**Background**

Wildlife film crews need slow, repeatable moving shots close to the seabed. Divers need a motorised underwater camera slider rig that they can carry down in parts, stand on sand, rubble or rock, and run beside the animal. We expect to build five a year. We are a small marine-equipment firm with machining, sheet work, welding, printing and electronics, and suppliers for moulding, casting, extrusion, coating and marine connectors.

**Goals**

- Carry a 15 kg camera load, weighed in air.
- Powered travel of at least 550 mm, at 5 to 50 mm/s, with 60 N of push.
- Hand-set pan of at least 150° each way, and tilt from straight down to 50° up. Both must stay where they are put.
- Lens axis 450 mm or less above the sand at the lowest set-up, and 650 mm or more at the highest.
- Stand on feet that differ by 300 mm in height, then trim the line of travel by 10° any way.
- Run six hours from a 14.4 V supply at 12 W average.
- A diver's stop that works even if software fails.

**Constraints**

- Sea water, 40 m working depth, IP68. Dry housings must bear 6 bar from outside.
- With supports fully extended in air, survive a person leaning on it with 150 N.
- At most 47.5 kg in air, including 8.5 kg of camera and monitor. No part longer than 1.6 m once taken apart for the boat.
- Camera housing: 200 x 170 x 150 mm, with 142 mm of lens in front and two 3/8-16 sockets 40 mm apart.
- Monitor: 184 x 92 x 38 mm, 1.5 kg, with two 3/8-16 sockets 56 mm apart. The diver must see it from beside the rig.
- A 50 mm handling webbing lies along the top and must not slide off sideways.
- Gloved hands, common spanners and hex keys must be enough for set-up.

---

## What the seabed and the boat ask

Three load cases size the rig.

- **Running.** Carriage and hanger (6.3 kg), battery pod, with the hand control counted in (2.2 kg), monitor (1.5 kg) and payload (15 kg) make 25 kg. At an assumed friction of 0.2 they need 25 × 9.81 × 0.2 = 49 N.
- **Set-up in air.** If one fully extended leg takes the whole lean, its hinge carries 150 N × 1.21 m = 181 N m. I use 182 N m for the arm roots too, an estimate to be tested.
- **Depth.** 6 bar acts on every dry housing.

## Getting the lens low, with a clear view down

| Choice | Alternative | Why it loses |
|---|---|---|
| Carriage under the beam | Carriage on top | A 200 mm wide beam would block the view straight down |
| A stand at each end | One central tripod | 25 kg at 307 mm off centre puts 75 N m on its head |
| Far stand with four legs in two pairs | A second three-arm stand | Another leg to turn clear of the camera's sweep; the price is one more leg to set |
| Belt | Exposed leadscrew | A 4 mm lead needs 750 rpm at 50 mm/s, with its thread open to sand |
| Motor pod along the beam | Pod across it | About 190 mm of pod would stand out sideways; alongside, it stands out 64 mm |
| Toothed hinge discs | Plain clamped faces | 13 kN × 0.15 × 2 faces × 8.6 mm holds only 34 N m |

The beam is a 200 x 50 x 5 mm channel, 870 mm long, open below. Its top stands 695 mm above the sand in the low set-up, which puts the lens axis at 370 mm. Pointed straight down, the lens ends 380 − 272 = 108 mm above the sand.

## Standing on rock and sand

Each leg has two outer 22 x 3 mm tubes, which carry the lean at the yoke, and two inner 22 x 1.5 mm tubes. A clamped slider gives 510 mm of stroke, so the hinge stands 699 to 1209 mm from the foot's round end. Even at 50° of lean the stroke gives 510 × cos 50° = 328 mm of height.

Arms and legs lock in 6° steps through 60-tooth stainless discs, a pair on either side. Each disc has six 4 mm pins on a 17.5 mm circle. At 182 N m a pin carries 182 / (12 × 0.00875) = 1.7 kN, or 138 MPa in shear. One disc in each hinge slides on its pins, so both pairs close without bending the fork.

Fine levelling uses 100 mm half balls, the film-tripod size, with 11° of swing. The foot shoe turns to offer a flat sole or a spike. The spike stands past centre, so load holds it against its stop.

## Moving 25 kg smoothly at 5 mm/s

A 12-tooth T5 pulley moves the belt 60 mm a turn. Through a 5:1 gearbox that is 12 mm per motor turn, or 250 rpm at 50 mm/s. The motor gives 0.42 N m and is run at 0.3: 0.3 × 5 / 0.00955 m = 157 N before losses. I estimate 123 N in the belt and 94 N at the carriage after bushes and idler. The rating is 60 N against a need of 49 N.

The output shaft turns in two 6001 bearings behind two lip seals. A 1:1 mitre pair, acetal on stainless, runs wet and turns the 8 mm cross shaft.

Four open polymer liners span 190 mm on two 16 mm rails. One side floats 0.5 mm each way, so the rails need not be perfectly parallel. Reed sensors home the carriage, and rubber buffers end its travel.

## Aiming that stays put

Pan and tilt share one swivel design: a 40 mm journal in a polymer bush, between two phenolic washers. Disc springs press with 950 N, so at an assumed friction of 0.25 they hold 950 × 0.25 × 2 × 0.0315 = 15 N m. A payload centred 45 mm ahead of the tilt axis asks 15 × 9.81 × 0.045 = 6.6 N m; with shelf and battery pod I estimate 7.5 N m at worst. A stainless washer pinned to the journal stops the turning arm from dragging the knob loose.

The monitor hangs from the carriage on a ball head, turned toward the diver.

## Keeping water out and power in

Pods are 62 mm tubes with 55 mm bores. Each cap has two 3 mm O-rings, squeezed to 2.4 mm. Behind the O-rings the wall is 3.5 mm, and its hoop stress is 0.6 × 62 / (2 × 3.5) = 5.3 MPa. Leak probes watch both pods and the hand control.

The 72 Wh pack rides beside the camera, on a frame screwed to the shelf. An eight-core umbilical crosses the sand to the far hanger and follows P-clips under the beam to the drive pod. Dropped straight from the pod, it would lie in the head's path. The stop button opens and shorts a relay coil, which cuts the motor supply without software.

## What each family is made from

Five rigs a year justify no tooling, so shapes suit stock sizes and standard cutters.

| Pieces | Material | Process and what it asks |
|---|---|---|
| Beam, inner leg tubes | Aluminium 6063-T6 | Sawn and drilled stock sections |
| Outer leg tubes | Aluminium 6061-T6 | Sawn and drilled stock tube |
| Hub, arms, leg lugs, yokes, sliders, end blocks, top shoe, carriage plate, bearing blocks, belt clamps, motor plate, yoke bar, cheek | Aluminium 6061-T6 | Milled; rounded pocket corners |
| Hangers, bridge plate, bowl collar, shelf, tilt plate, pod frame | Aluminium 6061-T6 | Laser-cut plate, then drilled or milled |
| Pod tubes and caps, bowls, swivel hubs, hand case, lid ring | Aluminium 6061-T6 | Turned, then drilled |
| Monitor arm, gear guard | Aluminium 5052-H32 | Laser-cut; the arm is also bent |
| Leg guides, feet, half balls, cups | Acetal | Milled or turned; insulates joints and slides wet |
| Shafts, spikes, fork, swivel washers, guide bands | Stainless 316 | Turned or milled, bands cut and rolled; hard chrome under the seals |
| Friction and slip washers | Phenolic laminate | Milled from sheet |
| Battery tray | PA12 | Printed |
| Circuit boards | FR4 | Etched and soldered |
| Hand control lid | Polycarbonate | Turned; no threads or screw holes |

Rails, liners, belt, gears, gear motor, seals, toothed discs, knobs and wet connectors are bought. Acetal balls and cups insulate the stands from the beam, so each stand has its own zinc anode.

## Building and servicing it

1. Build the drive end, then the pod, and vacuum test the pod.
2. Fit both to the beam, then add rails and carriage.
3. Close the idler end, fit the belt and tension it with the jack screw.
4. Build the legs and stands, and set them on the half balls.
5. Fit the monitor on its arm, hang the battery pod, shelf and camera, then connect the cables.

Pry slots let a blade lever out the battery pod's caps. Removing two large knobs frees the stands for transport.

## Verdict against the brief

| Target | Result |
|---|---|
| 15 kg payload | Met by calculation: 44 MPa at the cheek's narrowest section, about 60 MPa in the far hanger with the lean added, both of 240 |
| 550 mm travel | Met: 614 mm between buffers, about 598 mm between the points where the sensors close |
| 5–50 mm/s, 60 N | Met by calculation on a level run; smoothness at 5 mm/s to be tested |
| Pan 150° each way | Met: 170°, once the near stand is turned about 30° |
| Tilt 90° down, 50° up | Met: 90° and 60° |
| Holding pan and tilt | To be tested wet: 15 N m calculated for tilt, about 13 N m for pan, where the hanging load relieves one face |
| Lens height 450 / 650 mm | Met: 370 mm; about 709 mm with the near arms level and the legs out at 27° |
| Uneven feet 300 mm, trim 10° | Met one at a time: 328 mm at 50° lean; 11°. A 10° slope along the run takes 1300 × sin 10° = 226 mm of the same leg stroke, so both in full together are to be tested: they take 226 + 300 = 526 mm, so the long legs must stand three 6° steps steeper than the short ones, for 1209 × cos 21° − 699 × cos 39° = 585 mm |
| 150 N lean | Met by calculation, to be tested under the lean before release. Outer tubes: 150 × 1147 / (2 × 753) = 114 MPa, of 240 for 6061-T6; 1.5 mm walls in 6063-T6 would take 185, above their 170. Bridge plate: the side strip next to the leg takes 0.9 of the 181 N m, so 163000 / (72 × 10² / 6) = 136 MPa, of about 276; 42 mm strips would take 233. Leg lugs: 181 / (2 × 0.0125) = 7.2 kN in each M8 screw, 198 MPa of 450; M6 would take 360 |
| 40 m, 6 bar, IP68 | Strength met by calculation: 5.3 MPa of 240 in the pod walls; the hand control's 18 mm lid takes 1.27 × 0.6 × (45 / 18)² = 4.8 MPa, about 14 at its key holes, of about 60 for polycarbonate. Seals to be tested |
| Six hours at 12 W | **Missed**: 72 / 12 = 6 h on paper with a fresh pack, no reserve; cold water to be tested. Cold will cut it short, so no rig should ship without a larger pack. Still to be worked out are its size, from that test, and a pod that still clears beam, drive pod, umbilical and legs at every pan and tilt |
| Independent stop | To be tested: a hard-wired relay, with no software in its path |
| 47.5 kg | **Missed**: about 44.8 + 8.5 = 53.3 kg, so before release the rig must lose 5.8 kg and whatever the larger pack adds; where is still to be worked out |
| Longest part 1.6 m | Met: 1380 mm |
| Camera and monitor mounts | Met: 3/8-16 screws, in a slot and at 56 mm pitch |
| Monitor seen from beside | Met: arm turned 60°, ball head trims it |
| 50 mm webbing | Met: 52 mm guide slot |
| Simple tools | Met: hex key for the arms, two spanners for a leg hinge, hands for the rest |

The model does not yet include two changes this table calls for: it still has the 72 Wh pack and battery pod judged here, and none of the mass savings.

I accept two trade-offs, the seventh leg and the turned near stand; the uphill run and the lens's path stay open. The seventh leg adds mass, which the savings must cover. On a run trimmed 10° uphill in air, the full load needs about 49 + 43 = 92 N, above the 60 N rating. The buyer has yet to say whether such a run is wanted in air; if so, the drive needs a stronger gear motor. With the near stand unturned, its back leg bars the pan on that side. At 60° up the lens passes about 10 mm under the drive pod, but with the camera fully forward it grazes the umbilical's bend behind the pod. At the 50° asked for, it clears that bend by about 26 mm. Before release, the bend must be led higher or the cheek's slot must end the tilt sooner; a longer lens needs less tilt still.

design.py (build123d, millimetres) builds the pieces and their assembly, and ends with product, the parts list, where each made piece names the folder of its shop programs. Its other words: bodies: what moves as one, the first standing still; joins: how the copies of a body hold; joints: a tree, each at 0 in the pose drawn; stops: copies that meet at the end of a range; couples: gears, screws, belts and cables; cables: drawn only; order: each copy with the way it comes from, and how far; show: about six seconds of the product at work; carries: the load of its use; yearly: how many are made in a year; spec: the ratings, loads, sizes and flows of such a product; drives: what moves each axis; tools: tool points with their payload; unit: two parts of one bought reducer or screw. Part 1 of 4:

FILE: design.py
"""Underwater camera slider: a belt-driven carriage under a beam that hangs by two ball levellers from a three-legged and a four-legged stand."""
import math

from build123d import *


# ---- Legs. Origin on the hinge bolt, which lies along Y; the leg runs down -Z and +X is outward.
TUBE_D, TUBE_WALL, OUTER_WALL = 22, 1.5, 3  # the outer tubes carry the whole lean at the yoke
TUBE_GRIP, TUBE_SEAT, TUBE_RUN = 22.1, 22.2, 22.3  # bores that clamp a tube, that hold it, and that let it slide
OUTER, INNER = 60, 30  # tube centres from the leg's middle
YOKE_T, YOKE_WEB, YOKE_TOP, YOKE_LOW, YOKE_SOCKET = 34, 14, 26, 62, 30
SADDLE_R, SADDLE_LOW = 54, 46
EAR_R, EAR_T, EAR_IN = 14, 12, 55
EAR_OUT = EAR_IN + EAR_T
# Each hinge locks by a pair of toothed discs on either side. The -Y ear's disc slides on its pins, which the washer pushes, so that all teeth part when the bolt is slackened
DISC_D, DISC_T, DISC_PIN, DISC_PIN_L, DISC_PCD = 24, 2.5, 4, 10, 17.5
HINGE_PLAY, PIN_PROUD, PIN_PLAY, PIVOT_WASHER_D, PIVOT_WASHER_T = 2, 1, 0.04, 25, 4
TONGUE_LOCK, TONGUE_FREE = (EAR_IN - 2 * DISC_T - play for play in (0, HINGE_PLAY))  # the tongue's sides from the leg's middle
LAND = 45  # lands between the yoke's ears end the leg's swing on the tongue, this far past square
DOWEL, PRESS = 8, 0.02  # a dowel's hole is reamed this much under
SLIDER_R, SLIDER_H, SLIDER_GAP, SLIDER_ROOF = 18, 42, 1, 4
SLIDER_SCREWS = (12, 32)  # below the slider's top
GUIDE_AT, GUIDE_H, GUIDE_R, GUIDE_WAIST, GUIDE_SOCKET, GUIDE_SCREW = 614, 24, 16, 22, 20, 10
BAND_W, BAND_T = 14, 1
FOOT_AT = 595  # from the slider's top to the foot's
FOOT_D, FOOT_H, FOOT_FLATS, FOOT_SOCKET, FOOT_PIN, FOOT_HOLE = 32, 42, 28, 34, 22, 6.2
CORE_D, CORE_L, CORE_BELOW, CORE_DRAIN = TUBE_D - 2 * TUBE_WALL - 0.2, 22, 8, 6.2  # the plug in the tube's end
SHOE_W, SHOE_HUB, SHOE_SOLE, SHOE_TOE, TOE_R, SHOE_HEEL, HEEL_R = 2 * INNER - FOOT_FLATS, 14, 40, 34, 17, 38, 4
SHOE_SWING, SHOE_PIN, SHOE_PIN_L, SHOE_PIN_AT, SHOE_PIN_HOLE, SHOE_SLOT, SHOE_GROOVE = 300, 4, 32, 9, 4.1, 4.2, 4.5  # pins in arc grooves end the shoe's swing
EYE_AT, EYE_L, EYE_W = (34, 29), 15, 8
SPIKE_ANGLE, SPIKE_AT, SPIKE_D, SPIKE_L, TOMMY, TOMMY_AT = 50, (34, 2), 9, 26, 2.5, 9
SPIKE_SUNK, SPIKE_STUD = 12, 14  # the shank takes the bending in its bore, and the stud only holds it in
OUTER_TOP = YOKE_LOW - YOKE_SOCKET
OUTER_L = GUIDE_AT + GUIDE_SOCKET - OUTER_TOP
INNER_L = FOOT_AT + FOOT_SOCKET - SLIDER_ROOF
YOKE_SCREW = YOKE_LOW - YOKE_SOCKET / 2

# ---- Stands and levellers. Heights of bowl, ball and cup count from the ball's centre.
BALL_Z, SPAN = 725, 1300
BALL_R = 50  # the 100 mm tripod bowl standard
DOME_R, BOWL_D, BOWL_SEAT, BOWL_LOW, BOWL_SPIGOT, BOWL_HOLE, BOWL_PCD = 68, 114, 32.5, 28, 87.6, 38, 100
BOWL_BORE, BOWL_SWING = 88, 11
BALL_NECK, BALL_TOP, PIN_HOLE = 72, 46, 10.2
CUP_D, CUP_RIM, CUP_BOSS, CUP_TOP = 82, 60, 26, 75
STUD_L = 150
HUB_RISE, HUB_PIN, HUB_FLAT, HUB_BOSS, HUB_SKIN = 15, 82, 72, 118, 4
ARM_L, ARM_W, ARM_T, ARM_SHOULDER = 245, 125, 25, 185
ARM_NOTCH, ARM_UP, ARM_DOWN = 17.1, 30, 102  # the notch meets the hub's square corner
ARM_LIP, ARM_LIP_T = ARM_T / 2 * math.tan(math.radians(ARM_DOWN / 2)), 6  # a lip low in the notch meets the hub's underside
END_R = 12  # the largest corner-rounding cutter
ARM_SKIN, ARM_WALL, ARM_RIB = 3, 6, 4  # pockets from below
HUB_POCKET_AT, HUB_POCKET, ARM_POCKET_FROM, ARM_POCKET_TO = 66, (28, 36), 25, 229
ARM_IN = ARM_W / 2 - EAR_T
HUB_LOCK, HUB_FREE = (ARM_IN - 2 * DISC_T - play for play in (0, HINGE_PLAY))  # a lug's sides from the arm's middle
HUB_THREADS = (22, 20)  # their depths in those sides
LUG_X, LUG_Y, LUG_H, LUG_SCREW, LUG_TAIL, LUG_TAIL_T = 205, 85, 38, 32, 36, 8
BRIDGE_L, BRIDGE_W, PLATE = 2 * LUG_X + ARM_T, 284, 10
WINDOW_X, WINDOW_L, WINDOW_W = 125, 106, 140  # the strips beside the windows carry a leg's lean
COLLAR_D, COLLAR_T, COLLAR_PCD = 144, 15, 132
ANODE_D, ANODE_T, BRIDGE_ANODE_Y = 25, 8, 110

# ---- Beam. It runs along Y; the end blocks have their origin at its ends, on top.
BEAM_W, BEAM_H, BEAM_WALL, BEAM_TOP, BEAM_FROM, BEAM_TO = 200, 50, 5, 695, 190, 1060
HEAD, SPIGOT, SPIGOT_PLAY = 32, 25, 0.8
FLANGE_GAP, SHIM_D = 2, 10  # rails and drive pod stand clear of the channel's raw flanges; a shim is peeled to fill the gap at the pod's screw
HANGER_R, HANGER_X, HANGER_ROWS = 40, 84, (-16, 13)
TOP_SHOE_Y, TOP_SHOE_W, TOP_SHOE_L, TOP_SHOE_H, TOP_SHOE_SLOT, TOP_SHOE_BASE, TOP_SHOE_SCREW = 685, 96, 76, 18, 52, 5, 20
RAIL_X, RAIL_D, RAIL_BORE, RAIL_DROP, RAIL_PITCH, RAIL_SCREW = 55, 16, 8, 14, 120, 26
RAIL_FOOT, RAIL_FOOT_T, RAIL_CHAMFER, RAIL_NECK, RAIL_LEAN = 25, 7, 1, 5, 30  # only its screws locate the foot, and the neck rises toward it
RAIL_L = BEAM_TO - BEAM_FROM - 2 * SPIGOT - 1
BEAM_MID = (BEAM_FROM + BEAM_TO) / 2
RAIL_Z = BEAM_TOP - BEAM_WALL - RAIL_DROP
BUFFER_D, BUFFER_L, BUFFER_X, BUFFER_DROP = 10, 8, 35, 43
SENSOR_X, SENSOR_DROP, SENSOR, SENSOR_EAR, SENSOR_SCREW = 68, 44, (16, 10, 5), 3, 12
POCKET_X, POCKET_Y, POCKET, POCKET_ROOF, DRIVE_WALL = 50, 6, (51, 42), 11, 3
GEAR_CASE_FROM, GEAR_CASE_BACK, GEAR_CASE_H, GEAR_ROOF, GEAR_ROOM, GEAR_ROOM_FROM, HUB_ROOM = 90, 42, 56, 6.5, (49, 49.5), -11, 28
HOLLOW_FROM, HOLLOW_NARROW, HOLLOW_WIDE, ANODE_Y = 80, 28, 58, 55  # in the hangers
SLOT_W, SLOT_ROOF, END_WALL, KEY_HOLE, CLIP_LEAD, CLIP_T = 29, 16.6, 8, 8, 9, 4
GUARD_T, GUARD_HOLES, GUARD_DRAIN, GUARD_DRAINS = 2, ((96, 36), (154, -22)), 5, (118, 130, 142)  # under the mitre gears

# ---- Umbilical. P-clips grip it at each plug and lead it under the beam to the far end, where it drops to the sand beyond the head's sweep
LEAD_D, LEAD_DROP = 7, (-125, 1212)
P_CLIP_W, P_CLIP_T, P_CLIP_LINER, P_CLIP_BEND, P_CLIP_SCREW, P_CLIP_END, P_CLIP_LEGS = 12, 0.8, 1.5, 1.5, 12, 18, 1.8  # DIN 3016
P_CLIP_RUN, P_CLIP_ARC, P_CLIP_WIDE = 4.3, 278, 14.4  # its rubber
P_CLIP_AXIS = LEAD_D / 2 + P_CLIP_LINER + P_CLIP_T
FLANGE_CLIP_AT, BLOCK_CLIP_AT, BLOCK_CLIP_TURN, HANGER_CLIP_AT, HANGER_CLIP_TURN = (210, -43), (83, 16), 30, (58, 125), 55
FRAME_TAIL, SPACER_D, SPACER_L = 72, 10, 18  # the last clip stands below the battery pod, in line with its plug

# ---- Carriage. Origin on the pan axis, on the plate's top.
BLOCK_W, BLOCK_OVER, BLOCK_UNDER, BLOCK_L, BLOCK_Y, BLOCK_SCREW = 38, 13, 21, 30, 80, 14  # over and under the rail's centre
BLOCK_MOUTH, BLOCK_NOTCH, LINER_D = 8, (9, 4), 20  # the mouth looks along the rail's neck, so the weight hangs on the closed side
CAR_W, CAR_L, CAR_T, MAGNET_HOLE, MAGNET_DEPTH, LOCK_Y, LOCK_L = 156, 190, 12, 6.1, 7.5, 48, 30
# A magnet comes pole-on at one blade of its reed, off the dead middle: 9.5 mT along the reed at the buffer, 1.9 mT 8 mm before it, where it closes
MAGNET_D, MAGNET_L, MAGNET_X = 6, 6, SENSOR_X - 7
CAR_Z = RAIL_Z - BLOCK_UNDER
CLAMP_W, CLAMP_L, CLAMP_H, CLAMP_Y, CLAMP_SCREW, CLAMP_TOOTH = 30, 30, 12, 80, 10, 2.3
STRAP_X, STRAP_W, STRAP_T, STRAP_R, STRAP_TAIL, STRAP_DROP, STRAP_SCREW = 60, 36, 8, 14, 35, 178, 20
STRAP_KNEE, STRAP_TURN, STRAP_REACH = 379, 60, 102  # the knee turns the screen to the diver's side
MONITOR_EYE, MONITOR_PITCH = 158, 56  # the ball head's axis below the strap's top, and the monitor's two screws
# The ball head levels and aims the monitor, whose weight asks 1 N m of it. Lengths count from the ball's centre
AIM_BALL, AIM_D, AIM_BASE, AIM_NOSE, AIM_STEM, AIM_SWING, AIM_SCREW, AIM_THREAD = 25, 36, 26, 9, 10, 35, 12, 10
AIM_REACH, AIM_FOOT_W, AIM_KNOB_AT, AIM_KNOB_ANGLE, AIM_KNOB_D, AIM_KNOB_L = 30, 22, 14, 135, 22, 30

# ---- Belt drive: T5 belt, 12-tooth pulleys, 1:1 mitre pair, 5:1 gearbox
BELT_PITCH, BELT_W, BELT_T, TEETH, PULLEY_OD, PULLEY_FLANGE, PULLEY_FACE, PULLEY_RIM, PULLEY_HUB, PULLEY_HUB_D = 5, 10, 1, 12, 18.25, 24, 12, 1.5, 6, 16
AXLE_Z = CAR_Z + PULLEY_OD / 2 + BELT_T + 0.075
AXLE_DROP = BEAM_TOP - AXLE_Z
AXLE_D, AXLE_OUT, IDLER_IN, IDLER_PIN = 8, 15, 10, 6
FORK_W, FORK_H, FORK_GAP, FORK_BACK, FORK_NOSE, FORK_ROOT = 28.6, 26, 15.6, 28, 8, 15
MITRE_MODULE, MITRE_TEETH, MITRE_FACE, MITRE_BACK, MITRE_WEB, MITRE_HUB, GEAR_RATIO = 2, 20, 10, 32, 23, 20, 5
MITRE_R, MITRE_SHAFT = MITRE_MODULE * MITRE_TEETH / 2, 17  # a shaft reaches this far into its gear
SET_FLAT = 3.5  # from a shaft's axis to its flat
PULLEY_SCREW, MITRE_SCREW = (PULLEY_FACE + PULLEY_HUB) / 2 + PULLEY_RIM, (MITRE_BACK + MITRE_WEB) / 2

# ---- Pods: 62 mm tube, caps with two 50 x 3 O-rings squeezed by a fifth
POD_D, POD_BORE, CAP_D, CAP_FLANGE, CAP_SPIGOT, CAP_HOLLOW, CAP_FLOOR = 62, 55, 54.9, 10, 22, 42, 12
POD_MOUTH, MOUTH_L = 56.6, 6.8  # wider than the O-rings, so that they pass the screw holes uncut
PORT_THREAD, PRY_W, PRY_DEPTH = 12, 3, 2.5  # two slots under the tube's end take a blade, to lever a cap out
GROOVE_D, GROOVE_W, GROOVES = 50.2, 4.1, (11, 17.3)  # grooves' middles from the flange
CAP_SCREW, CAP_SCREW_ANGLES, PORT_R, PORT_ANGLES = 4.5, (60, 180, 300), 15, (90, 210, 330)
POD_X, POD_Y, DRIVE_TUBE = BEAM_W / 2 + FLANGE_GAP + POD_D / 2, 995, 133
NOSE_FLANGE, NOSE_D, NOSE_STEP, NOSE_SEAT, NOSE_END, NOSE_SPIGOT, NOSE_RELIEF, RELIEF_DEPTH, EAR_HALF = 8, 50, 28, 44, 47, 30, 23, 3, 28
BEARING_AT, BEARING_BORE, BEARING_D, BEARING_W, SHAFT_D, SEAL_D, SEAL_W = 10, 12, 28, 8, 10, 22, 7
MOTOR_PLATE_T, MOTOR_PLATE_PCD, GEARBOX_PCD, GEARBOX_PILOT, GEARBOX_L, MOTOR_L, MOTOR_S = 4, 48.6, 28, 22, 28, 40, 42.3  # NEMA 17
COUPLING_AT, COUPLING_D, COUPLING_HUB, COUPLING_DISC, COUPLING_KEY = -11, 16, 9, 5, 2.5
COUPLING_SCREW = COUPLING_HUB - 3.2
GEAR_AT = BEAM_TO + AXLE_OUT - MITRE_BACK - POD_Y
AXLE_RUN, SHAFT_SEAT, COLLAR_AT = AXLE_D - 0.04, BEARING_BORE + 0.01, COUPLING_AT + COUPLING_DISC + COUPLING_HUB
AXLE_FLATS = [(z - 3.25, z + 3.25) for z in (PULLEY_SCREW, POD_X - MITRE_SCREW)]
OUTPUT_FLATS = [(COLLAR_AT - 7, COLLAR_AT - 0.5), (GEAR_AT + 1, GEAR_AT + 8)]
SEAT_END = BEARING_AT + 2 * BEARING_W + 2.5
GEARBOX_AT = -NOSE_SPIGOT - MOTOR_PLATE_T
BATTERY_TUBE, BATTERY_S, BATTERY_L, TRAY_DECK, PAD_T = 205, 44, 74, 107, 3
DECK_NOTCH, DECK_NOTCH_FROM, DECK_NOTCH_ANGLE = 14, 6, 45  # passes the battery's plug
TERMINAL_BLOCK, TERMINAL_EAR, MOTOR_PLUG = (18, 9, 10), 3, (12, 5, 10)
GAUGE_D, GAUGE_H, GAUGE_DIAL, GAUGE_ANGLE, GAUGE_Z = 44, 12, 36, 105, 118
SLEEVE_THREAD, SOCKET_L, PLUG_L = 14, 17, 42
BATTERY_PLUG, SWITCH_PLUG, UMBILICAL_PLUG, HAND_PLUG, PROBE_PLUG = (-15, 24), (2, 32), (9.5, -25.5), (-12, -26), (0, -34)  # on the main board
BOARD_W, BOARD_L, BOARD_T, BOARD_Z, BOARD_Y, BOARD_HOLES = 46, 78, 1.6, 64, -8, (38, 70)

# ---- Hanger. The pan's origin is the carriage's; the tilt's lies on its axis, along Y, and the lens looks along +X.
SWIVEL_D, SWIVEL_T, SWIVEL_BOSS, JOURNAL_D, FRICTION_T, FRICTION_BORE, SWIVEL_DOWEL = 80, 8, 10, 40, 2, 48, 31.5
BUSH_D, BUSH_L, DOWEL_SUNK, PAN_DOWEL_SUNK, STOP_SLOT = 44, SWIVEL_BOSS + PLATE, 5.5, 6.5, 7
PILOT_D, PILOT_H, PRESSER_T, PRESSER_PIN, PRESSER_PIN_L, PRESSER_PIN_AT, PRESSER_PIN_SUNK = FRICTION_BORE - 0.3, 1.5, 4, 5, 16, 14, 10
# Disc springs, 1.55 high when free, are pressed to 950 N: two friction faces at radius 32 then hold 15 N m
SPRING_D, SPRING_BORE, SPRING_T, SPRING_H = 20, 10.2, 1.1, 1.35
BUSH_AT = SWIVEL_T + FRICTION_T  # these count from the swivel hub's seat
JOURNAL_END, PRESSER_AT = BUSH_AT + BUSH_L - 0.5, BUSH_AT + BUSH_L + FRICTION_T
SPRING_AT = PRESSER_AT + PRESSER_T
KNOB_AT, KNOB_H, KNOB_SLACK, SWIVEL_SCREW_L = SPRING_AT + 2 * SPRING_H, 26, 1, 100
PAN_STOP_R, PAN_STOP_L, PAN_PIN_L = 50, 30, 20  # a pin under the carriage meets a pin on the yoke bar
PAN_END = 180 - 2 * math.degrees(math.asin(DOWEL / 2 / PAN_STOP_R))
BAR_DROP = CAR_T + BUSH_AT + SWIVEL_BOSS
TILT_DROP, TILT_UP, TILT_DOWN = 275, 60, 90  # the axis runs through the housing, level with the load's centre of mass
TILT_PLATE_Y, TILT_PLATE_R, TILT_PLATE_SCREWS = 126, 42, (-40, -15, 10, 35, 60)
CHEEK_Y = TILT_PLATE_Y + PLATE + BUSH_AT + SWIVEL_BOSS
CHEEK_W, CHEEK_R, CHEEK_SCREWS, ARCH_W, ARCH_LOW, ARCH_TOP = 110, 45, (-44, -22, 0, 22, 44), 62, 95, 157
CHEEK_H = TILT_DROP - BAR_DROP - PLATE
SHELF_BACK, SHELF_FRONT, SHELF_W, SHELF_T, SHELF_Z, SHELF_SLOT = -60, 140, 300, 8, 90, (35, 95)
FRAME_T, SPINE_W, STRUT_W, STRUT_TOP, FRAME_SCREWS = 6, 26, 32, (112, 82), (15, 100, 120)
STRUT_HOLE, STRUT_FIRST, STRUT_PITCH = 14, 46, 28
BAR_WINDOW_AT, BAR_WINDOW, SHELF_ANODE_AT = 105, (46, 80), (115, -115)
CANISTER_X, CANISTER_Z, LENS_DROP = 15, -48, 10
CAMERA_SCREWS, TRIPOD_D, TRIPOD_PITCH, TRIPOD_DEPTH, TRIPOD_HOLE = (45, 85), 9.525, 25.4 / 16, 7, 10  # ISO 1222 tripod thread, 3/8-16
TRIPOD_SCREW = 12.7  # stands 4.7 out of the shelf and of the ball head's foot

# ---- Camera housing and monitor, both bought
HOUSING, HOUSING_FRONT, LENS = (200, 170, 150), 130, ((100, 14), (76, 80), (46, 142))  # the lens: diameter of each step and its reach from the housing's front
HOUSING_KNOBS, VIDEO_Y, VIDEO_L = ((80, -35), (80, 10), (0, -10)), -40, 18
SCREEN, SCREEN_AT, SCREEN_T, HOOD_L, HOOD_FLARE, HOOD_WALL, HOOD_BACK = (184, 92), (-38, -26), 38, 32, 14, 3, 18  # the hood stands back from the ports' end
MONITOR_PORTS, MONITOR_PORT_L, MONITOR_KEYS = ((-93, -2), (-72, -16)), 16, ((-90, -38, 10), (-40, -62, 7))  # a key's place and diameter
MONITOR_SEAM, MONITOR_SEAM_W = 22, 1  # where the two shells of its case meet

# ---- Hand control
HAND_D, HAND_H, HAND_BORE, HAND_LEDGE, HAND_WELL, HAND_FLOOR, HAND_PORT, HAND_PCD = 116, 47, 90, 14, 70, 8, 23, 106
LID_T, LID_SPIGOT, LID_GROOVE_D, KEY_PCD, KEY_BOARD_D, KEY_BOARD_HOLES, GLAND_FACE, LEAD_PLUG = 8, 10, 85.2, 62, 86, 78, 19, 25
# The ring is screwed down metal on metal, and reaches the lid's rim only through a cushion, squeezed by a fifth
LID_RIM, LID_RIM_T, LID_BOSS, LID_PLAY, RING_H, CUSHION_BORE, CUSHION_CORD = 96, 5, 86, 0.5, 10, 90, 2
RING_ROOF = LID_RIM_T + 0.8 * CUSHION_CORD
KEY_HOLE_D, KEY_FLANGE, KEY_THREAD, KEY_NUT_T, STOP_CAP = 16.3, 21, 23, 2.5, 24  # the nuts take 1 N m, 3 MPa on the lid
KEY_ANGLES, KEY_LEAD = range(30, 360, 60), 120  # a key's plug lies this far round the board, so that the lid lifts off with its leads on
WELL_HOLE, WELL_HOLE_AT, WELL_PLUG = 6, (-31, 0), (-23, 0)

# ---- Pose
NEAR_TILT, NEAR_LEAN, NEAR_TURN = -8, 2, -2.5
ARM_ANGLES = (-12, 16, 14)  # near, back, left
LEG_ANGLES = (40, 27, 16, 21, 21, 3, 3)  # from square to the arm; then the far stand's right and left pairs
LEG_IN, LEG_OUT = -7, 80  # the legs' usual settings lie between these
CAR_Y, PAN, MONITOR_ROLL, HAND_AT = 630, 12, 45, (-560, 470, 0)

# ---- Standard sizes
PITCH = {3: 0.5, 4: 0.7, 5: 0.8, 6: 1, 8: 1.25, 10: 1.5, 16: 1}
CORE = {3: 2.5, 4: 3.3, 5: 4.2, 6: 5, 8: 6.8, 10: 8.5, 16: 15}
CLEAR = {3: 3.4, 4: 4.5, 5: 5.5, 6: 6.6, 8: 8.4, 10: 10.5}
CAP_HEAD = {3: 5.5, 4: 7, 5: 8.5, 6: 10}
HEX_KEY = {3: 2, 4: 2.5, 5: 3, 6: 4, 8: 5, 10: 6}
FLATS = {5: 8, 6: 10, 10: 16, 16: 19}  # M16 is a panel nut
TAPPING_PILOT, BOARD_PILOT, SPOT_FACE, VENT, DRAIN = 3.3, 2.3, 9, 3, 8

ON, UNDER = (Align.CENTER, Align.CENTER, Align.MIN), (Align.CENTER, Align.CENTER, Align.MAX)
RIGHT, LEFT, AWAY, NEAR, UP, DOWN = (1, 0, 0), (-1, 0, 0), (0, 1, 0), (0, -1, 0), (0, 0, 1), (0, 0, -1)
SIDES = (1, -1)


def at(point, way, x=None):
    """A place whose +Z points along way: the mouth of a hole, or the seat of a screw."""
    return Location(Plane(origin=point, z_dir=way, x_dir=x))


def polar(r, degrees, z=0):
    return r * math.cos(math.radians(degrees)), r * math.sin(math.radians(degrees)), z


def rise(radius, d):
    """Height on a sphere at which it is d across."""
    return math.sqrt(radius**2 - d**2 / 4)


def sunk(places, depth):
    return [p * Pos(0, 0, -depth) for p in places]


def drill(places, d, depth):
    with Locations(*places):
        Cylinder(d / 2, depth, align=UNDER, mode=Mode.SUBTRACT)


def tap(places, m, depth):
    """A blind thread, with the tap drill's hole below it."""
    drill(places, m, depth)
    drill(places, CORE[m], depth + 2.5 * PITCH[m])


def lead_in(places, d, size=0.5):
    with Locations(*places):
        Cone(d / 2 - 0.1, d / 2 + size, size + 0.1, align=UNDER, mode=Mode.SUBTRACT)


def dowel_holes(places, d, depth):
    drill(places, d - PRESS, depth)
    lead_in(places, d - PRESS, 0.3)


def countersink(places, m, depth):
    """For an ISO 10642 head."""
    drill(places, CLEAR[m], depth)
    lead_in(places, CLEAR[m], (2.24 * m - CLEAR[m]) / 2)


def counterbore(places, m, sink, depth):
    drill(places, CLEAR[m], depth)
    drill(places, CAP_HEAD[m] + 1, sink)


def flats(spans):
    """For set screws, on a shaft along Z."""
    for start, end in spans:
        with Locations((SET_FLAT, 0, start)):
            Box(2, AXLE_D, end - start, align=(Align.MIN, Align.CENTER, Align.MIN), mode=Mode.SUBTRACT)


def contour(*points):
    """The half section of a turned piece, from (diameter, z) pairs."""
    with BuildSketch(Plane.XZ) as half:
        with BuildLine():
            Polyline(*[(d / 2, z) for d, z in points], close=True)
        make_face()
    return half.sketch


def band(outer, inner, z, height):
    """The half section of a ring or of a groove."""
    return contour((inner, z), (outer, z), (outer, z + height), (inner, z + height))


def hexagon(flats, z=0):
    with BuildSketch(Plane.XY.offset(z)) as six:
        RegularPolygon(flats / 2, 6, major_radius=False)
    return six.sketch


def hull(*circles):
    """The outline round two circles, each (x, y, radius)."""
    (ax, ay, ar), (bx, by, br) = circles
    heading, spread = math.atan2(by - ay, bx - ax), math.acos((ar - br) / math.hypot(bx - ax, by - ay))
    edge = lambda x, y, r, side: (x + r * math.cos(heading + side * spread), y + r * math.sin(heading + side * spread))
    with BuildSketch() as outline:
        Polygon(edge(ax, ay, ar, 1), edge(ax, ay, ar, -1), edge(bx, by, br, -1), edge(bx, by, br, 1), align=None)
        for x, y, r in circles:
            with Locations((x, y)):
                Circle(r)
    return outline.sketch


def tangent(x, y, r, side):
    """Where a line from (x, y) touches a circle about the origin."""
    return polar(r, math.degrees(math.atan2(y, x) + side * math.acos(r / math.hypot(x, y))))[:2]


# ---- Hole patterns, each in its piece's coordinates; the screws take the same places
YOKE_SCREWS = [at((YOKE_T / 2 - 1, s * OUTER, -YOKE_SCREW), RIGHT) for s in SIDES]
SLIDER_HOLES = [at((SLIDER_R, s * INNER, -z), RIGHT) for s in SIDES for z in SLIDER_SCREWS]
SLIDER_BOLT, SLIDER_KNOB = at((SLIDER_R, 0, -SLIDER_H / 2), RIGHT), at((-SLIDER_R, 0, -SLIDER_H / 2), LEFT)
GUIDE_ENDS = [Rot(0, 0, 90 - 90 * s) * Pos(0, OUTER, -GUIDE_SCREW) for s in SIDES]
GUIDE_SCREWS = [end * at((0, GUIDE_R + BAND_T, 0), AWAY) for end in GUIDE_ENDS]
SHOE_SPIKE = Pos(SPIKE_AT[0], 0, SPIKE_AT[1]) * Rot(0, 90 + SPIKE_ANGLE, 0)
DISC_PINS = [Pos(*polar(DISC_PCD / 2, 30 + 60 * k)) for k in range(6)]
TONGUE_DISCS, HUB_DISCS = ([at((0, lock, 0), AWAY, UP), at((0, -free, 0), NEAR, UP)] for lock, free in ((TONGUE_LOCK, TONGUE_FREE), (HUB_LOCK, HUB_FREE)))
YOKE_DISCS, ARM_DISCS = ([seat * at((0, 0, 2 * DISC_T), DOWN, RIGHT) for seat in seats] for seats in (TONGUE_DISCS, HUB_DISCS))
LEG_WASHERS, ARM_WASHERS = ([at((0, y, 0), AWAY), at((0, -y - PIN_PROUD, 0), NEAR)] for y in (EAR_OUT, ARM_W / 2))
LANDS = [Rot(0, s * LAND, 0) * Pos(0, 0, -ARM_T / 2) for s in SIDES]
FOOT_SIDES = [at((0, s * (INNER + FOOT_FLATS / 2), 0), (0, s, 0)) for s in SIDES]
SHOE_PINS = [Pos(0, 0, SHOE_PIN_AT) * side for side in FOOT_SIDES]
HUB_LUGS = [Rot(0, 0, 120 * k) * Pos(HUB_PIN, 0, 0) for k in range(3)]
HUB_ANODE, BRIDGE_ANODE = at((-HUB_FLAT, 0, 0), LEFT), at((0, BRIDGE_ANODE_Y, BOWL_SEAT - PLATE), DOWN)
COLLAR_SCREWS = [at(polar(COLLAR_PCD / 2, 45 + 90 * k, BOWL_SEAT), UP) for k in range(4)]
BOWL_SCREWS = [at(polar(BOWL_PCD / 2, 60 + 120 * k, BOWL_SEAT), DOWN) for k in range(3)]
BRIDGE_LUGS = [Pos(s * LUG_X, y, BOWL_SEAT - PLATE - LUG_H) * Rot(0, 0, 90 - 90 * s) for s in SIDES for y in (-LUG_Y, LUG_Y)]
LUG_SCREWS = [at((0, s * LUG_SCREW, LUG_H), UP) for s in SIDES]
BRIDGE_SCREWS = sunk([lug * hole for lug in BRIDGE_LUGS for hole in LUG_SCREWS], -PLATE)
RAIL_SCREWS = [at((RAIL_SCREW, RAIL_PITCH * k, -RAIL_FOOT_T), DOWN, RIGHT) for k in range(-3, 4)]
RAILS = [Rot(0, 0, 90 - 90 * s) * Pos(RAIL_X, 0, -BEAM_WALL) for s in SIDES]
TOP_SHOE_SCREWS = [at((0, s * TOP_SHOE_SCREW, TOP_SHOE_BASE), UP) for s in SIDES]
POD_STAY = at((BEAM_W / 2 - BEAM_WALL, POD_Y - DRIVE_TUBE - CAP_FLANGE / 2 - BEAM_MID, -AXLE_DROP), LEFT)
CLIP_SEATS = [RAILS[0] * hole for hole in RAIL_SCREWS[::2]]
BARE_RAIL_SCREWS = [RAILS[0] * hole for hole in RAIL_SCREWS[1::2]] + [RAILS[1] * hole for hole in RAIL_SCREWS]
SENSOR_SCREWS = [Pos(s * SENSOR_SCREW, 0, 0) for s in SIDES]
GUARD_SCREWS = [at((x, y, -GEAR_CASE_H), DOWN) for x, y in GUARD_HOLES]
NOSE_SCREWS = [at((POD_X, POD_Y + NOSE_STEP + y - BEAM_TO, 0), UP) for y in (5, 14)]
BLOCKS = [Pos(x * RAIL_X, y * BLOCK_Y, BLOCK_UNDER) * Rot(0, 0, 90 - 90 * x) for x in SIDES for y in SIDES]
BLOCK_SCREWS = [at((s * BLOCK_SCREW, 0, -BLOCK_UNDER), DOWN) for s in SIDES]
LINER_SCREW = at((0, 0, -BLOCK_UNDER), DOWN)
CLAMPS = [Pos(0, s * CLAMP_Y, 0) for s in SIDES]
CLAMP_SCREWS = [at((s * CLAMP_SCREW, 0, 0), DOWN) for s in SIDES]
CAR_BLOCK_SCREWS = sunk([block * hole for block in BLOCKS for hole in BLOCK_SCREWS], -CAR_T)
CAR_CLAMP_SCREWS = sunk([clamp * hole for clamp in CLAMPS for hole in CLAMP_SCREWS], -CAR_T)
CAR_STRAP_SCREWS = [at((STRAP_X, s * STRAP_SCREW, -CAR_T), DOWN) for s in SIDES]
CAR_MAGNETS = [at((MAGNET_X, s * CAR_L / 2, -CAR_T / 2), (0, s, 0)) for s in SIDES]
CAR_LOCK = at((-RAIL_X, LOCK_Y, -CAR_T), DOWN)
PAN_STOP, PAN_PIN = Pos(0, -PAN_STOP_R, 0), Pos(0, PAN_STOP_R, 0)
PRESSER_PINS = [Pos(0, s * PRESSER_PIN_AT, 0) for s in SIDES]
STRAP_BEND = Pos(STRAP_X, -STRAP_KNEE, -CAR_T) * Rot(0, 0, STRAP_TURN)
STRAP_BALL = STRAP_BEND * at((0, AIM_BASE - STRAP_REACH, -MONITOR_EYE), NEAR, RIGHT)
AIM_SCREWS = [Pos(0, s * AIM_SCREW, AIM_BASE) for s in SIDES]
MONITOR_SCREWS = [Pos(s * MONITOR_PITCH / 2, 0, 0) for s in SIDES]
CAP_SCREWS = [at(polar(POD_D / 2, a, CAP_SCREW), polar(1, a)) for a in CAP_SCREW_ANGLES]
CAP_PORTS = [at(polar(PORT_R, a, -CAP_FLANGE), DOWN) for a in PORT_ANGLES]
CAP_MOUNT = at((0, -POD_D / 2, -CAP_FLANGE / 2), NEAR)
TRAY_SCREWS = [at(polar(PORT_R, a, CAP_FLOOR), UP) for a in (30, 150)]
TERMINAL_SEAT = Pos(0, TRAY_SCREWS[0].position.Y, CAP_FLOOR)
BOARD_SCREWS = [at((x * BOARD_HOLES[0] / 2, BOARD_Y, BOARD_Z + z * BOARD_HOLES[1] / 2), AWAY) for x in SIDES for z in SIDES]
PLATE_SCREWS = [at(polar(MOTOR_PLATE_PCD / 2, 90 * k, -NOSE_SPIGOT), DOWN) for k in range(4)]
GEARBOX_SCREWS = [at(polar(GEARBOX_PCD / 2, 45 + 90 * k), UP) for k in range(4)]
BAR_SCREWS = [at((x, CHEEK_Y + PLATE / 2, 0), UP) for x in CHEEK_SCREWS]
SHELF_SCREWS = [at((x, TILT_PLATE_Y + PLATE / 2, SHELF_Z + SHELF_T), UP) for x in TILT_PLATE_SCREWS]
SHELF_EDGE_SCREWS = [at((x, -SHELF_W / 2, SHELF_Z + SHELF_T / 2), NEAR) for x in FRAME_SCREWS]
SHELF_ANODE = at((*SHELF_ANODE_AT, SHELF_Z), DOWN)
HANGER_ANODE = at((0, ANODE_Y, 0), DOWN)
CANISTER_SCREWS = [at((CANISTER_X, -SHELF_W / 2, CANISTER_Z + z), AWAY) for z in (-CAP_FLANGE / 2, BATTERY_TUBE + CAP_FLANGE / 2)]
FLANGE_CLIP = at((BEAM_W / 2 - BEAM_WALL, *FLANGE_CLIP_AT), LEFT, UP)
BLOCK_CLIP = at((*BLOCK_CLIP_AT, -BEAM_H), DOWN, polar(1, BLOCK_CLIP_TURN))
HANGER_CLIP = at((*HANGER_CLIP_AT, 0), DOWN, polar(1, HANGER_CLIP_TURN))
FRAME_CLIP = at((CANISTER_X, -SHELF_W / 2 - FRAME_T, CANISTER_Z - FRAME_TAIL), NEAR, LEFT)
LID_SCREWS = [at(polar(HAND_PCD / 2, 30 + 60 * k), UP) for k in range(6)]
LID_KEYS = [at(polar(KEY_PCD / 2, a, LID_T), UP) for a in KEY_ANGLES]
KEY_BOARD_SCREWS = [at((0, s * KEY_BOARD_HOLES / 2, HAND_LEDGE), UP) for s in SIDES]
VIDEO_PORT = at((HOUSING_FRONT - HOUSING[0], VIDEO_Y, -LENS_DROP), LEFT)
HAND_GLAND, HAND_VALVE = HAND_PORTS = [at((s * (HAND_D / 2 - 1), 0, HAND_PORT), (s, 0, 0)) for s in SIDES]


def hanger_screws(way):
    """On an end block whose spigot points along way x Y."""
    return [at((s * HANGER_X, way * y, 0), UP) for y in HANGER_ROWS for s in SIDES]


def buffers(way):
    return [at((s * BUFFER_X, way * SPIGOT, -BUFFER_DROP), (0, way, 0)) for s in SIDES]


def sensor(way):
    return at((SENSOR_X, way * SPIGOT, -SENSOR_DROP), (0, way, 0), RIGHT)


def disc_holes(seats):
    """In a tongue, for the pins of its two toothed discs."""
    dowel_holes([seat * pin for seat in seats for pin in DISC_PINS], DISC_PIN, DISC_PIN_L + 1)


def ear_holes(seats):
    """Through a fork's ears, for the bolt and the discs' pins: those of the first are pressed in, those of the second slide."""
    drill(seats, PIN_HOLE, EAR_T + HINGE_PLAY)
    for seat, d in zip(seats, (DISC_PIN - PRESS, DISC_PIN)):
        drill([seat * pin for pin in DISC_PINS], d, EAR_T + HINGE_PLAY)


# ================================================================ Legs
def make_leg_yoke():
    with BuildPart() as yoke:
        with BuildSketch(Plane.XY.offset(-YOKE_LOW)) as plan:
            with Locations((0, -OUTER), (0, OUTER)):
                Circle(YOKE_T / 2)
            Rectangle(YOKE_WEB, 2 * OUTER)
            fillet([v for v in plan.vertices() if abs(v.Y) < OUTER - 5], 7)
        extrude(amount=YOKE_LOW - YOKE_TOP)
        with Locations((0, 0, SADDLE_R - SADDLE_LOW)):
            Cylinder(SADDLE_R, YOKE_T, rotation=(0, 90, 0), mode=Mode.SUBTRACT)
        with Locations(*LANDS):
            Box(4 * YOKE_T, 2 * EAR_IN, YOKE_T, align=ON, mode=Mode.SUBTRACT)
        with BuildSketch(Plane.XZ.offset(EAR_IN), Plane.XZ.offset(-EAR_OUT)):
            Circle(EAR_R)
            Rectangle(2 * EAR_R, YOKE_TOP, align=(Align.CENTER, Align.MAX))
        extrude(amount=EAR_T)
        ear_holes(YOKE_DISCS)
        sockets = [at((0, s * OUTER, -YOKE_LOW), DOWN) for s in SIDES]
        drill(sockets, TUBE_SEAT, YOKE_SOCKET)
        lead_in(sockets, TUBE_SEAT)
        drill([at((0, s * (EAR_IN - 2), -YOKE_TOP), UP) for s in SIDES], VENT, 8)  # air vents
        drill(sunk(YOKE_SCREWS, -1), SPOT_FACE, 1)
        drill(YOKE_SCREWS, CLEAR[4], 8)
    return yoke.part


def make_outer_tube():
    with BuildPart() as tube:
        Cylinder(TUBE_D / 2, OUTER_L, align=UNDER)
        Cylinder(TUBE_D / 2 - OUTER_WALL, OUTER_L, align=UNDER, mode=Mode.SUBTRACT)
        drill([at((TUBE_D / 2, 0, OUTER_TOP - YOKE_SCREW), RIGHT)], TAPPING_PILOT, 4)
        drill([at((0, TUBE_D / 2, OUTER_TOP - GUIDE_AT - GUIDE_SCREW), AWAY)], TAPPING_PILOT, TUBE_D)
    return tube.part


def make_inner_tube():
    with BuildPart() as tube:
        Cylinder(TUBE_D / 2, INNER_L, align=UNDER)
        Cylinder(TUBE_D / 2 - TUBE_WALL, INNER_L, align=UNDER, mode=Mode.SUBTRACT)
        drill([at((TUBE_D / 2, 0, SLIDER_ROOF - z), RIGHT) for z in SLIDER_SCREWS], TAPPING_PILOT, 4)
        drill([at((0, TUBE_D / 2, SLIDER_ROOF - FOOT_AT - FOOT_PIN), AWAY)], FOOT_HOLE, TUBE_D)
        drill([at((0, TUBE_D / 2, SLIDER_ROOF - FOOT_AT - FOOT_PIN + SHOE_PIN_AT), AWAY)], SHOE_PIN_HOLE, TUBE_D)
    return tube.part


def slider_half(side, inner_groove):
    with BuildPart() as half:
        with BuildSketch():
            SlotCenterToCenter(2 * OUTER, 2 * SLIDER_R, rotation=90)
            with Locations((side * (SLIDER_GAP + SLIDER_R) / 2, 0)):
                Rectangle(SLIDER_R, 4 * OUTER, mode=Mode.INTERSECT)
        extrude(amount=-SLIDER_H)
        drill([at((0, s * OUTER, 0), UP) for s in SIDES], TUBE_GRIP, SLIDER_H)
        drill([at((0, s * INNER, -SLIDER_H), DOWN) for s in SIDES], inner_groove, SLIDER_H - SLIDER_ROOF)
    return half.part


def make_slider_front():
    """Screwed to the inner tubes; carries the clamp bolt."""
    with BuildPart() as front:
        add(slider_half(1, TUBE_D))
        drill(SLIDER_HOLES, CLEAR[4], 10)
        drill([SLIDER_BOLT], 8, SLIDER_R)
    return front.part


def make_slider_back():
    """The jaw: it clears the inner tubes, so the knob squeezes the outer ones."""
    with BuildPart() as back:
        add(slider_half(-1, TUBE_D + 1))
        drill([SLIDER_KNOB], CLEAR[8], SLIDER_R)
    return back.part


def make_leg_guide():
    with BuildPart() as guide:
        with BuildSketch() as plan:
            with Locations(*[(0, s * (OUTER + INNER) / 2) for s in SIDES]):
                SlotCenterToCenter(OUTER - INNER, 2 * GUIDE_R, rotation=90)
            Rectangle(GUIDE_WAIST, 2 * INNER)
            fillet([v for v in plan.vertices() if abs(v.Y) < INNER - 5], 7)
        extrude(amount=-GUIDE_H)
        held, running = ([at((0, s * y, 0), UP) for s in SIDES] for y in (OUTER, INNER))
        drill(held, TUBE_SEAT, GUIDE_SOCKET)
        drill(held, DRAIN, GUIDE_H)  # drains
        drill(running, TUBE_RUN, GUIDE_H)
        lead_in(held, TUBE_SEAT)
        lead_in(running, TUBE_RUN)
        drill(sunk(GUIDE_SCREWS, BAND_T), CLEAR[4], 8)
    return guide.part


def make_guide_band():
    """Wraps one end of the guide, under the tube's screw."""
    with BuildPart() as strip:
        with BuildSketch():
            Circle(GUIDE_R + BAND_T)
            Circle(GUIDE_R, mode=Mode.SUBTRACT)
            Rectangle(4 * GUIDE_R, 2 * GUIDE_R, align=(Align.CENTER, Align.MIN), mode=Mode.INTERSECT)
        extrude(amount=BAND_W / 2, both=True)
        drill([at((0, GUIDE_R + BAND_T, 0), AWAY)], CLEAR[4], 2 * BAND_T)
    return strip.part


def make_foot_socket():
    with BuildPart() as foot:
        Cylinder(FOOT_D / 2, FOOT_H - FOOT_D / 2, align=UNDER)
        with Locations((0, 0, FOOT_D / 2 - FOOT_H)):
            Sphere(FOOT_D / 2)
        Box(2 * FOOT_D, FOOT_FLATS, 3 * FOOT_H, mode=Mode.INTERSECT)
        drill([Pos()], TUBE_SEAT, FOOT_SOCKET)
        lead_in([Pos()], TUBE_SEAT)
        drill([Pos()], VENT, FOOT_H)  # drain
        drill([at((0, FOOT_FLATS / 2, -FOOT_PIN), AWAY)], FOOT_HOLE, FOOT_FLATS)
        drill([at((0, FOOT_FLATS / 2, SHOE_PIN_AT - FOOT_PIN), AWAY)], SHOE_PIN_HOLE, FOOT_FLATS)
    return foot.part


def make_tube_plug():
    """Origin on the foot's bolt, which squeezes the tube onto it."""
    with BuildPart() as plug:
        with Locations((0, 0, -CORE_BELOW)):
            Cylinder(CORE_D / 2, CORE_L, align=ON)
        chamfer(plug.edges().sort_by(Axis.Z)[-1], 0.5)
        drill([at((0, CORE_D / 2, 0), AWAY)], FOOT_HOLE, CORE_D)
        drill([at((0, CORE_D / 2, SHOE_PIN_AT), AWAY)], SHOE_PIN_HOLE, CORE_D)
        drill([Pos(CORE_DRAIN, 0, CORE_L - CORE_BELOW)], VENT, CORE_L)
    return plug.part


def make_foot_shoe():
    """Drawn flipped up. Half a turn brings the sole under the foot; turned on to its stop it stands on the spike, past centre, so that the load holds it there. The eye takes a tie-down."""
    toe, heel, seat = (SHOE_TOE, SHOE_SOLE - TOE_R, TOE_R), (-SHOE_HEEL, SHOE_SOLE - HEEL_R, HEEL_R), Vector(SPIKE_AT)
    body, sole = hull((0, 0, SHOE_HUB), toe), hull(heel, toe)
    along = Vector(polar(1, 90 - SPIKE_ANGLE))
    with BuildPart() as shoe:
        with BuildSketch(Plane.XZ) as side:
            add([body, sole])
            with Locations((0, SHOE_SOLE / 2 - HEEL_R)):
                Rectangle(2 * SHOE_HUB, SHOE_SOLE - 2 * HEEL_R)
            Polygon((0, 0), (0, -SHOE_HUB), seat - along * SPIKE_D, seat + along * 2 * SPIKE_D, toe[:2], align=None)
            fillet([v for v in side.vertices() if abs(v.X + SHOE_HUB) < 0.01 and v.Y > SHOE_HUB], 8)
            Circle(FOOT_HOLE / 2, mode=Mode.SUBTRACT)
            with Locations(EYE_AT):
                SlotOverall(EYE_L, EYE_W, mode=Mode.SUBTRACT)
        extrude(amount=SHOE_W / 2, both=True)
        with BuildSketch(Plane.XZ.offset(SHOE_W / 2 - SHOE_GROOVE), Plane.XZ.offset(-SHOE_W / 2)):
            SlotArc(Edge.make_circle(SHOE_PIN_AT, start_angle=90 - SHOE_SWING, end_angle=90), SHOE_SLOT)
        extrude(amount=SHOE_GROOVE, mode=Mode.SUBTRACT)
        drill([SHOE_SPIKE], SPIKE_D + 0.1, SPIKE_SUNK)
        tap(sunk([SHOE_SPIKE], SPIKE_SUNK), 6, SPIKE_STUD + 2)
    return shoe.part


def make_foot_spike():
    """z = 0 where it leaves the shoe."""
    seat, end = -SPIKE_SUNK, -SPIKE_SUNK - SPIKE_STUD
    with BuildPart() as spike:
        revolve(contour((0, end), (4.6, end), (6, end + 0.7), (6, seat - 2), (4.6, seat - 2), (4.6, seat), (SPIKE_D, seat), (SPIKE_D, SPIKE_L / 2), (2, SPIKE_L), (0, SPIKE_L)))
        drill([at((0, SPIKE_D / 2, TOMMY_AT), AWAY)], TOMMY, SPIKE_D)  # for a tommy bar
    return spike.part


# ================================================================ Stands
def make_arm():
    """Origin on the root pin; the arm points along +X."""
    with BuildPart() as arm:
        for length, far, near in ((ARM_SHOULDER, ARM_W / 2, ARM_W / 2), (ARM_L, TONGUE_LOCK, TONGUE_FREE)):
            with BuildSketch(Plane.XZ.offset(-far)):
                with Locations((length / 2, 0)):
                    RectangleRounded(length + ARM_T, ARM_T, END_R)
            extrude(amount=far + near)
        for reach, depth in ((ARM_LIP, ARM_T), (ARM_NOTCH, ARM_T - ARM_LIP_T)):
            with BuildSketch(Plane.XY.offset(ARM_T / 2)):
                with Locations((reach, 0)):
                    RectangleRounded(2 * ARM_T, 2 * ARM_IN, 4.5, align=(Align.MAX, Align.CENTER))
            extrude(amount=-depth, mode=Mode.SUBTRACT)
        with BuildSketch(Plane.XY.offset(ARM_T / 2 - ARM_SKIN)):
            for length, width in ((ARM_SHOULDER - ARM_WALL, ARM_W), (ARM_POCKET_TO, 2 * TONGUE_FREE)):
                with Locations((ARM_POCKET_FROM, ARM_RIB / 2)):
                    RectangleRounded(length - ARM_POCKET_FROM, (width - ARM_RIB) / 2 - ARM_WALL, 6.5, align=Align.MIN)
            mirror(about=Plane.XZ)
        extrude(amount=-ARM_T, mode=Mode.SUBTRACT)
        ear_holes(ARM_DISCS)
        tongue = [Pos(ARM_L, 0, 0) * seat for seat in TONGUE_DISCS]
        drill(tongue[:1], PIN_HOLE, ARM_W)
        disc_holes(tongue)
    return arm.part


def make_hub():
    """Origin in the plane of the arms' pins."""
    nose = HUB_PIN + ARM_T / 2
    root = lambda side: 2 * HUB_FLAT - side * math.tan(math.radians(60))
    outline = [(root(HUB_FREE), -HUB_FREE), (nose, -HUB_FREE), (nose, HUB_LOCK), (root(HUB_LOCK), HUB_LOCK)]
    corners = [Vector(corner).rotate(Axis.Z, 120 * k) for k in range(3) for corner in outline]
    with BuildPart() as hub:
        with BuildSketch() as plan:
            Polygon(*corners, align=None)
            for corner, radius in zip(corners, 3 * (5.5, 0.5, 0.5, 5.5)):  # the toothed discs have full seats
                fillet(plan.vertices().sort_by_distance(corner)[0], radius)
        extrude(amount=ARM_T / 2, both=True)
        Cylinder(HUB_BOSS / 2, BOWL_SEAT - HUB_RISE, align=ON)
        with BuildSketch(*[Plane(lug * Plane.XZ.location) for lug in HUB_LUGS]):  # the lower corner is round, so that the arm folds down
            with Locations((ARM_T / 2 - END_R, END_R - ARM_T / 2)):
                Rectangle(ARM_T, ARM_T, align=(Align.MIN, Align.MAX))
                Circle(END_R, mode=Mode.SUBTRACT)
        extrude(amount=ARM_W / 2, both=True, mode=Mode.SUBTRACT)
        with BuildSketch(Plane.XY.offset(ARM_T / 2 - HUB_SKIN)):  # pockets from below
            with PolarLocations(HUB_POCKET_AT, 3):
                RectangleRounded(*HUB_POCKET, 6.5)
        extrude(amount=-ARM_T, mode=Mode.SUBTRACT)
        drill([Pos(0, 0, BOWL_SEAT - HUB_RISE)], BOWL_BORE, 2 * ARM_T)
        lead_in([Pos(0, 0, BOWL_SEAT - HUB_RISE)], BOWL_BORE)
        counterbore([Pos(0, 0, -BOWL_SEAT - ARM_T / 2) * hole for hole in BOWL_SCREWS], 4, 6.5, 2 * ARM_T)
        for lug in HUB_LUGS:
            sides = [lug * seat for seat in HUB_DISCS]
            for side, depth in zip(sides, HUB_THREADS):
                tap([side], 10, depth)
            disc_holes(sides)
        tap([HUB_ANODE], 5, 10)
    return hub.part


def make_bowl():
    with BuildPart() as bowl:
        with BuildSketch(Plane.XZ):
            Circle(DOME_R)
            with Locations((BOWL_HOLE / 2, BOWL_SEAT)):
                Rectangle((BOWL_D - BOWL_HOLE) / 2, DOME_R, align=Align.MIN, mode=Mode.INTERSECT)
            with Locations((BOWL_HOLE / 2, BOWL_LOW)):
                Rectangle((BOWL_SPIGOT - BOWL_HOLE) / 2, BOWL_SEAT - BOWL_LOW, align=Align.MIN)
            Circle(BALL_R, mode=Mode.SUBTRACT)
        revolve()
        chamfer(bowl.faces().sort_by(Axis.Z)[0].outer_wire().edges(), 0.8)
        tap(BOWL_SCREWS, 4, 7.5)
    return bowl.part

def make_half_ball():
    with BuildPart() as ball:
        with BuildSketch(Plane.XZ):
            Circle(BALL_R)
            with Locations((PIN_HOLE / 2, BEAM_TOP + PLATE - BALL_Z)):
                Rectangle((BALL_NECK - PIN_HOLE) / 2, BALL_TOP + BALL_Z - BEAM_TOP - PLATE, align=Align.MIN, mode=Mode.INTERSECT)
        revolve()
    return ball.part


def make_bowl_cup():
    with BuildPart() as cup:
        rim = rise(DOME_R, CUP_D - 4)
        revolve(contour((CLEAR[10], rim), (CUP_D, rim), (CUP_D, CUP_RIM + 3), (CUP_BOSS + 14, CUP_TOP - 3), (CUP_BOSS, CUP_TOP), (CLEAR[10], CUP_TOP)))
        Sphere(DOME_R, mode=Mode.SUBTRACT)
    return cup.part


def make_bridge_plate():
    """Origin at the far ball's centre."""
    with BuildPart() as plate:
        with BuildSketch(Plane.XY.offset(BOWL_SEAT)):
            RectangleRounded(BRIDGE_L, BRIDGE_W, 5)
            with Locations((-WINDOW_X, 0), (WINDOW_X, 0)):
                RectangleRounded(WINDOW_L, WINDOW_W, 15, mode=Mode.SUBTRACT)
            Circle(BOWL_BORE / 2, mode=Mode.SUBTRACT)
        extrude(amount=-PLATE)
        drill(sunk(BOWL_SCREWS, -PLATE), CLEAR[4], PLATE)
        drill(BRIDGE_SCREWS, CLEAR[8], PLATE)
        drill(COLLAR_SCREWS, CLEAR[5], PLATE)
        drill([BRIDGE_ANODE], 5, PLATE)
    return plate.part


def make_bowl_collar():
    """In the bridge plate's coordinates. It stiffens the plate between its windows."""
    with BuildPart() as collar:
        revolve(band(COLLAR_D, BOWL_BORE, BOWL_SEAT - PLATE - COLLAR_T, COLLAR_T))
        drill(sunk(COLLAR_SCREWS, PLATE), 5, COLLAR_T)
        drill(sunk(BOWL_SCREWS, -PLATE - COLLAR_T), CAP_HEAD[4] + 1, COLLAR_T)  # for the heads of the bowl's screws
    return collar.part


def make_leg_lug():
    """The yoke's lands meet its tail and its outer face."""
    with BuildPart() as lug:
        with BuildSketch(Plane.XZ.offset(-TONGUE_LOCK)) as end:
            with Locations((0, LUG_H)):
                Rectangle(ARM_T, LUG_H + ARM_T / 2, align=(Align.CENTER, Align.MAX))
            fillet(end.vertices().group_by(Axis.Y)[0].sort_by(Axis.X)[-1], END_R)
            with Locations((0, -ARM_T / 2)):
                Rectangle(LUG_TAIL, LUG_TAIL_T, align=(Align.MAX, Align.MIN))
            Circle(PIN_HOLE / 2, mode=Mode.SUBTRACT)
        extrude(amount=TONGUE_LOCK + TONGUE_FREE)
        disc_holes(TONGUE_DISCS)
        tap(LUG_SCREWS, 8, 17)
    return lug.part


# ================================================================ Beam
def make_beam():
    """Origin at the middle of its top."""
    with BuildPart() as beam:
        Box(BEAM_W, BEAM_TO - BEAM_FROM, BEAM_H, align=UNDER)
        with Locations((0, 0, -BEAM_WALL)):
            Box(BEAM_W - 2 * BEAM_WALL, BEAM_TO - BEAM_FROM, BEAM_H, align=UNDER, mode=Mode.SUBTRACT)  # open below
        drill([Pos(0, way * (BEAM_FROM - BEAM_MID), 0) * hole for way in SIDES for hole in hanger_screws(way)[2:]], CLEAR[6], BEAM_WALL)
        drill(sunk([rail * hole for rail in RAILS for hole in RAIL_SCREWS], RAIL_FOOT_T), 5, BEAM_WALL)
        drill([Pos(0, TOP_SHOE_Y - BEAM_MID, -TOP_SHOE_BASE) * hole for hole in TOP_SHOE_SCREWS], 5, BEAM_WALL)
        drill([POD_STAY], CLEAR[5], BEAM_WALL)
        drill([FLANGE_CLIP], 5, BEAM_WALL)
        drill(sunk([POD_STAY, FLANGE_CLIP], BEAM_WALL - BEAM_W), KEY_HOLE, BEAM_WALL)  # these let a driver reach the screws of pod and clip
    return beam.part


def end_block(way, wall):
    """What both ends share: a head, a spigot that enters the beam along way x Y, the pulley's slot, two pockets, and seats for buffers and sensor."""
    with BuildPart() as block:
        with Locations((0, -way * HEAD / 2, 0)):
            Box(BEAM_W, HEAD, BEAM_H, align=UNDER)
        with Locations((0, way * SPIGOT / 2, -BEAM_WALL)):
            Box(BEAM_W - 2 * (BEAM_WALL + SPIGOT_PLAY), SPIGOT, BEAM_H - BEAM_WALL, align=UNDER)
        chamfer(block.edges().filter_by(Axis.Z).group_by(Axis.Y)[-(way > 0)], 1)
        with BuildSketch(Plane.XY.offset(-SLOT_ROOF)):
            with Locations((0, way * (wall + 5))):
                RectangleRounded(SLOT_W, 2 * (HEAD + 5), 5.5)
        extrude(amount=-BEAM_H, mode=Mode.SUBTRACT)
        with BuildSketch(Plane.XY.offset(-POCKET_ROOF)):
            with Locations(*[(s * POCKET_X, -way * POCKET_Y) for s in SIDES]):
                RectangleRounded(*POCKET, 5.5)
        extrude(amount=-BEAM_H, mode=Mode.SUBTRACT)
        head, spigot = hanger_screws(way)[:2], hanger_screws(way)[2:]
        tap(head, 6, 17)
        tap(sunk(spigot, BEAM_WALL), 6, 12)
        drill(buffers(way), 4, 12)
        tap([sensor(way) * hole for hole in SENSOR_SCREWS], 3, 6.5)
    return block.part


def make_idler_block():
    with BuildPart() as block:
        add(end_block(1, END_WALL))
        drill([at((0, -HEAD, -AXLE_DROP), NEAR)], CLEAR[5], END_WALL)
    return block.part


def make_drive_block():
    """Its ear holds the drive pod's nose and covers the mitre gears; a guard shuts the pocket below."""
    face, inner, outer = POD_Y + NOSE_STEP - BEAM_TO, POD_X - EAR_HALF, POD_X + EAR_HALF
    with BuildPart() as block:
        add(end_block(-1, DRIVE_WALL))
        with BuildSketch():
            Polygon((GEAR_CASE_FROM, GEAR_CASE_BACK), (GEAR_CASE_FROM, 0), (inner, 0), (inner, face), (outer, face), (outer, GEAR_CASE_BACK - 4), (outer - 4, GEAR_CASE_BACK), align=None)
        extrude(amount=-GEAR_CASE_H)
        fillet(block.edges().filter_by(Axis.Z).sort_by_distance((GEAR_CASE_FROM, HEAD, -BEAM_H / 2))[0], 7)
        with BuildSketch(Plane.XY.offset(-GEAR_ROOF)):
            with Locations((POD_X, GEAR_ROOM_FROM)):
                RectangleRounded(*GEAR_ROOM, 5.5, align=(Align.CENTER, Align.MIN))
            with Locations((POD_X - MITRE_BACK - 1, AXLE_OUT)):
                RectangleRounded(MITRE_BACK, HUB_ROOM, 5.5, align=(Align.MIN, Align.CENTER))
        extrude(amount=-GEAR_CASE_H, mode=Mode.SUBTRACT)
        seat = [at((POD_X, face, -AXLE_DROP), NEAR)]
        drill(seat, NOSE_SEAT, GEAR_ROOM_FROM - face + 6)
        lead_in(seat, NOSE_SEAT)
        side = [at((outer, AXLE_OUT, -AXLE_DROP), RIGHT)]
        drill(side, AXLE_D + 2, outer - SLOT_W / 2)
        drill(side, AXLE_D + 3, EAR_HALF)  # lets reamer and shaft in
        drill(NOSE_SCREWS, 5, AXLE_DROP)
        tap(GUARD_SCREWS, 3, 7)
        tap([BLOCK_CLIP], 5, 10)
    return block.part


def make_gear_guard():
    """In the drive block's coordinates. It keeps fingers out of the mitre gears, and drains."""
    front = POD_Y + NOSE_STEP - BEAM_TO + 8
    with BuildPart() as guard:
        with BuildSketch(Plane.XY.offset(-GEAR_CASE_H)):
            with Locations((GEAR_CASE_FROM, front)):
                RectangleRounded(POD_X + EAR_HALF - 1 - GEAR_CASE_FROM, GEAR_CASE_BACK - front, 6, align=Align.MIN)
            with Locations(*GUARD_HOLES):
                Circle(CLEAR[3] / 2, mode=Mode.SUBTRACT)
            with Locations(*[(x, AXLE_OUT) for x in GUARD_DRAINS]):
                Circle(GUARD_DRAIN / 2, mode=Mode.SUBTRACT)
        extrude(amount=-GUARD_T)
    return guard.part
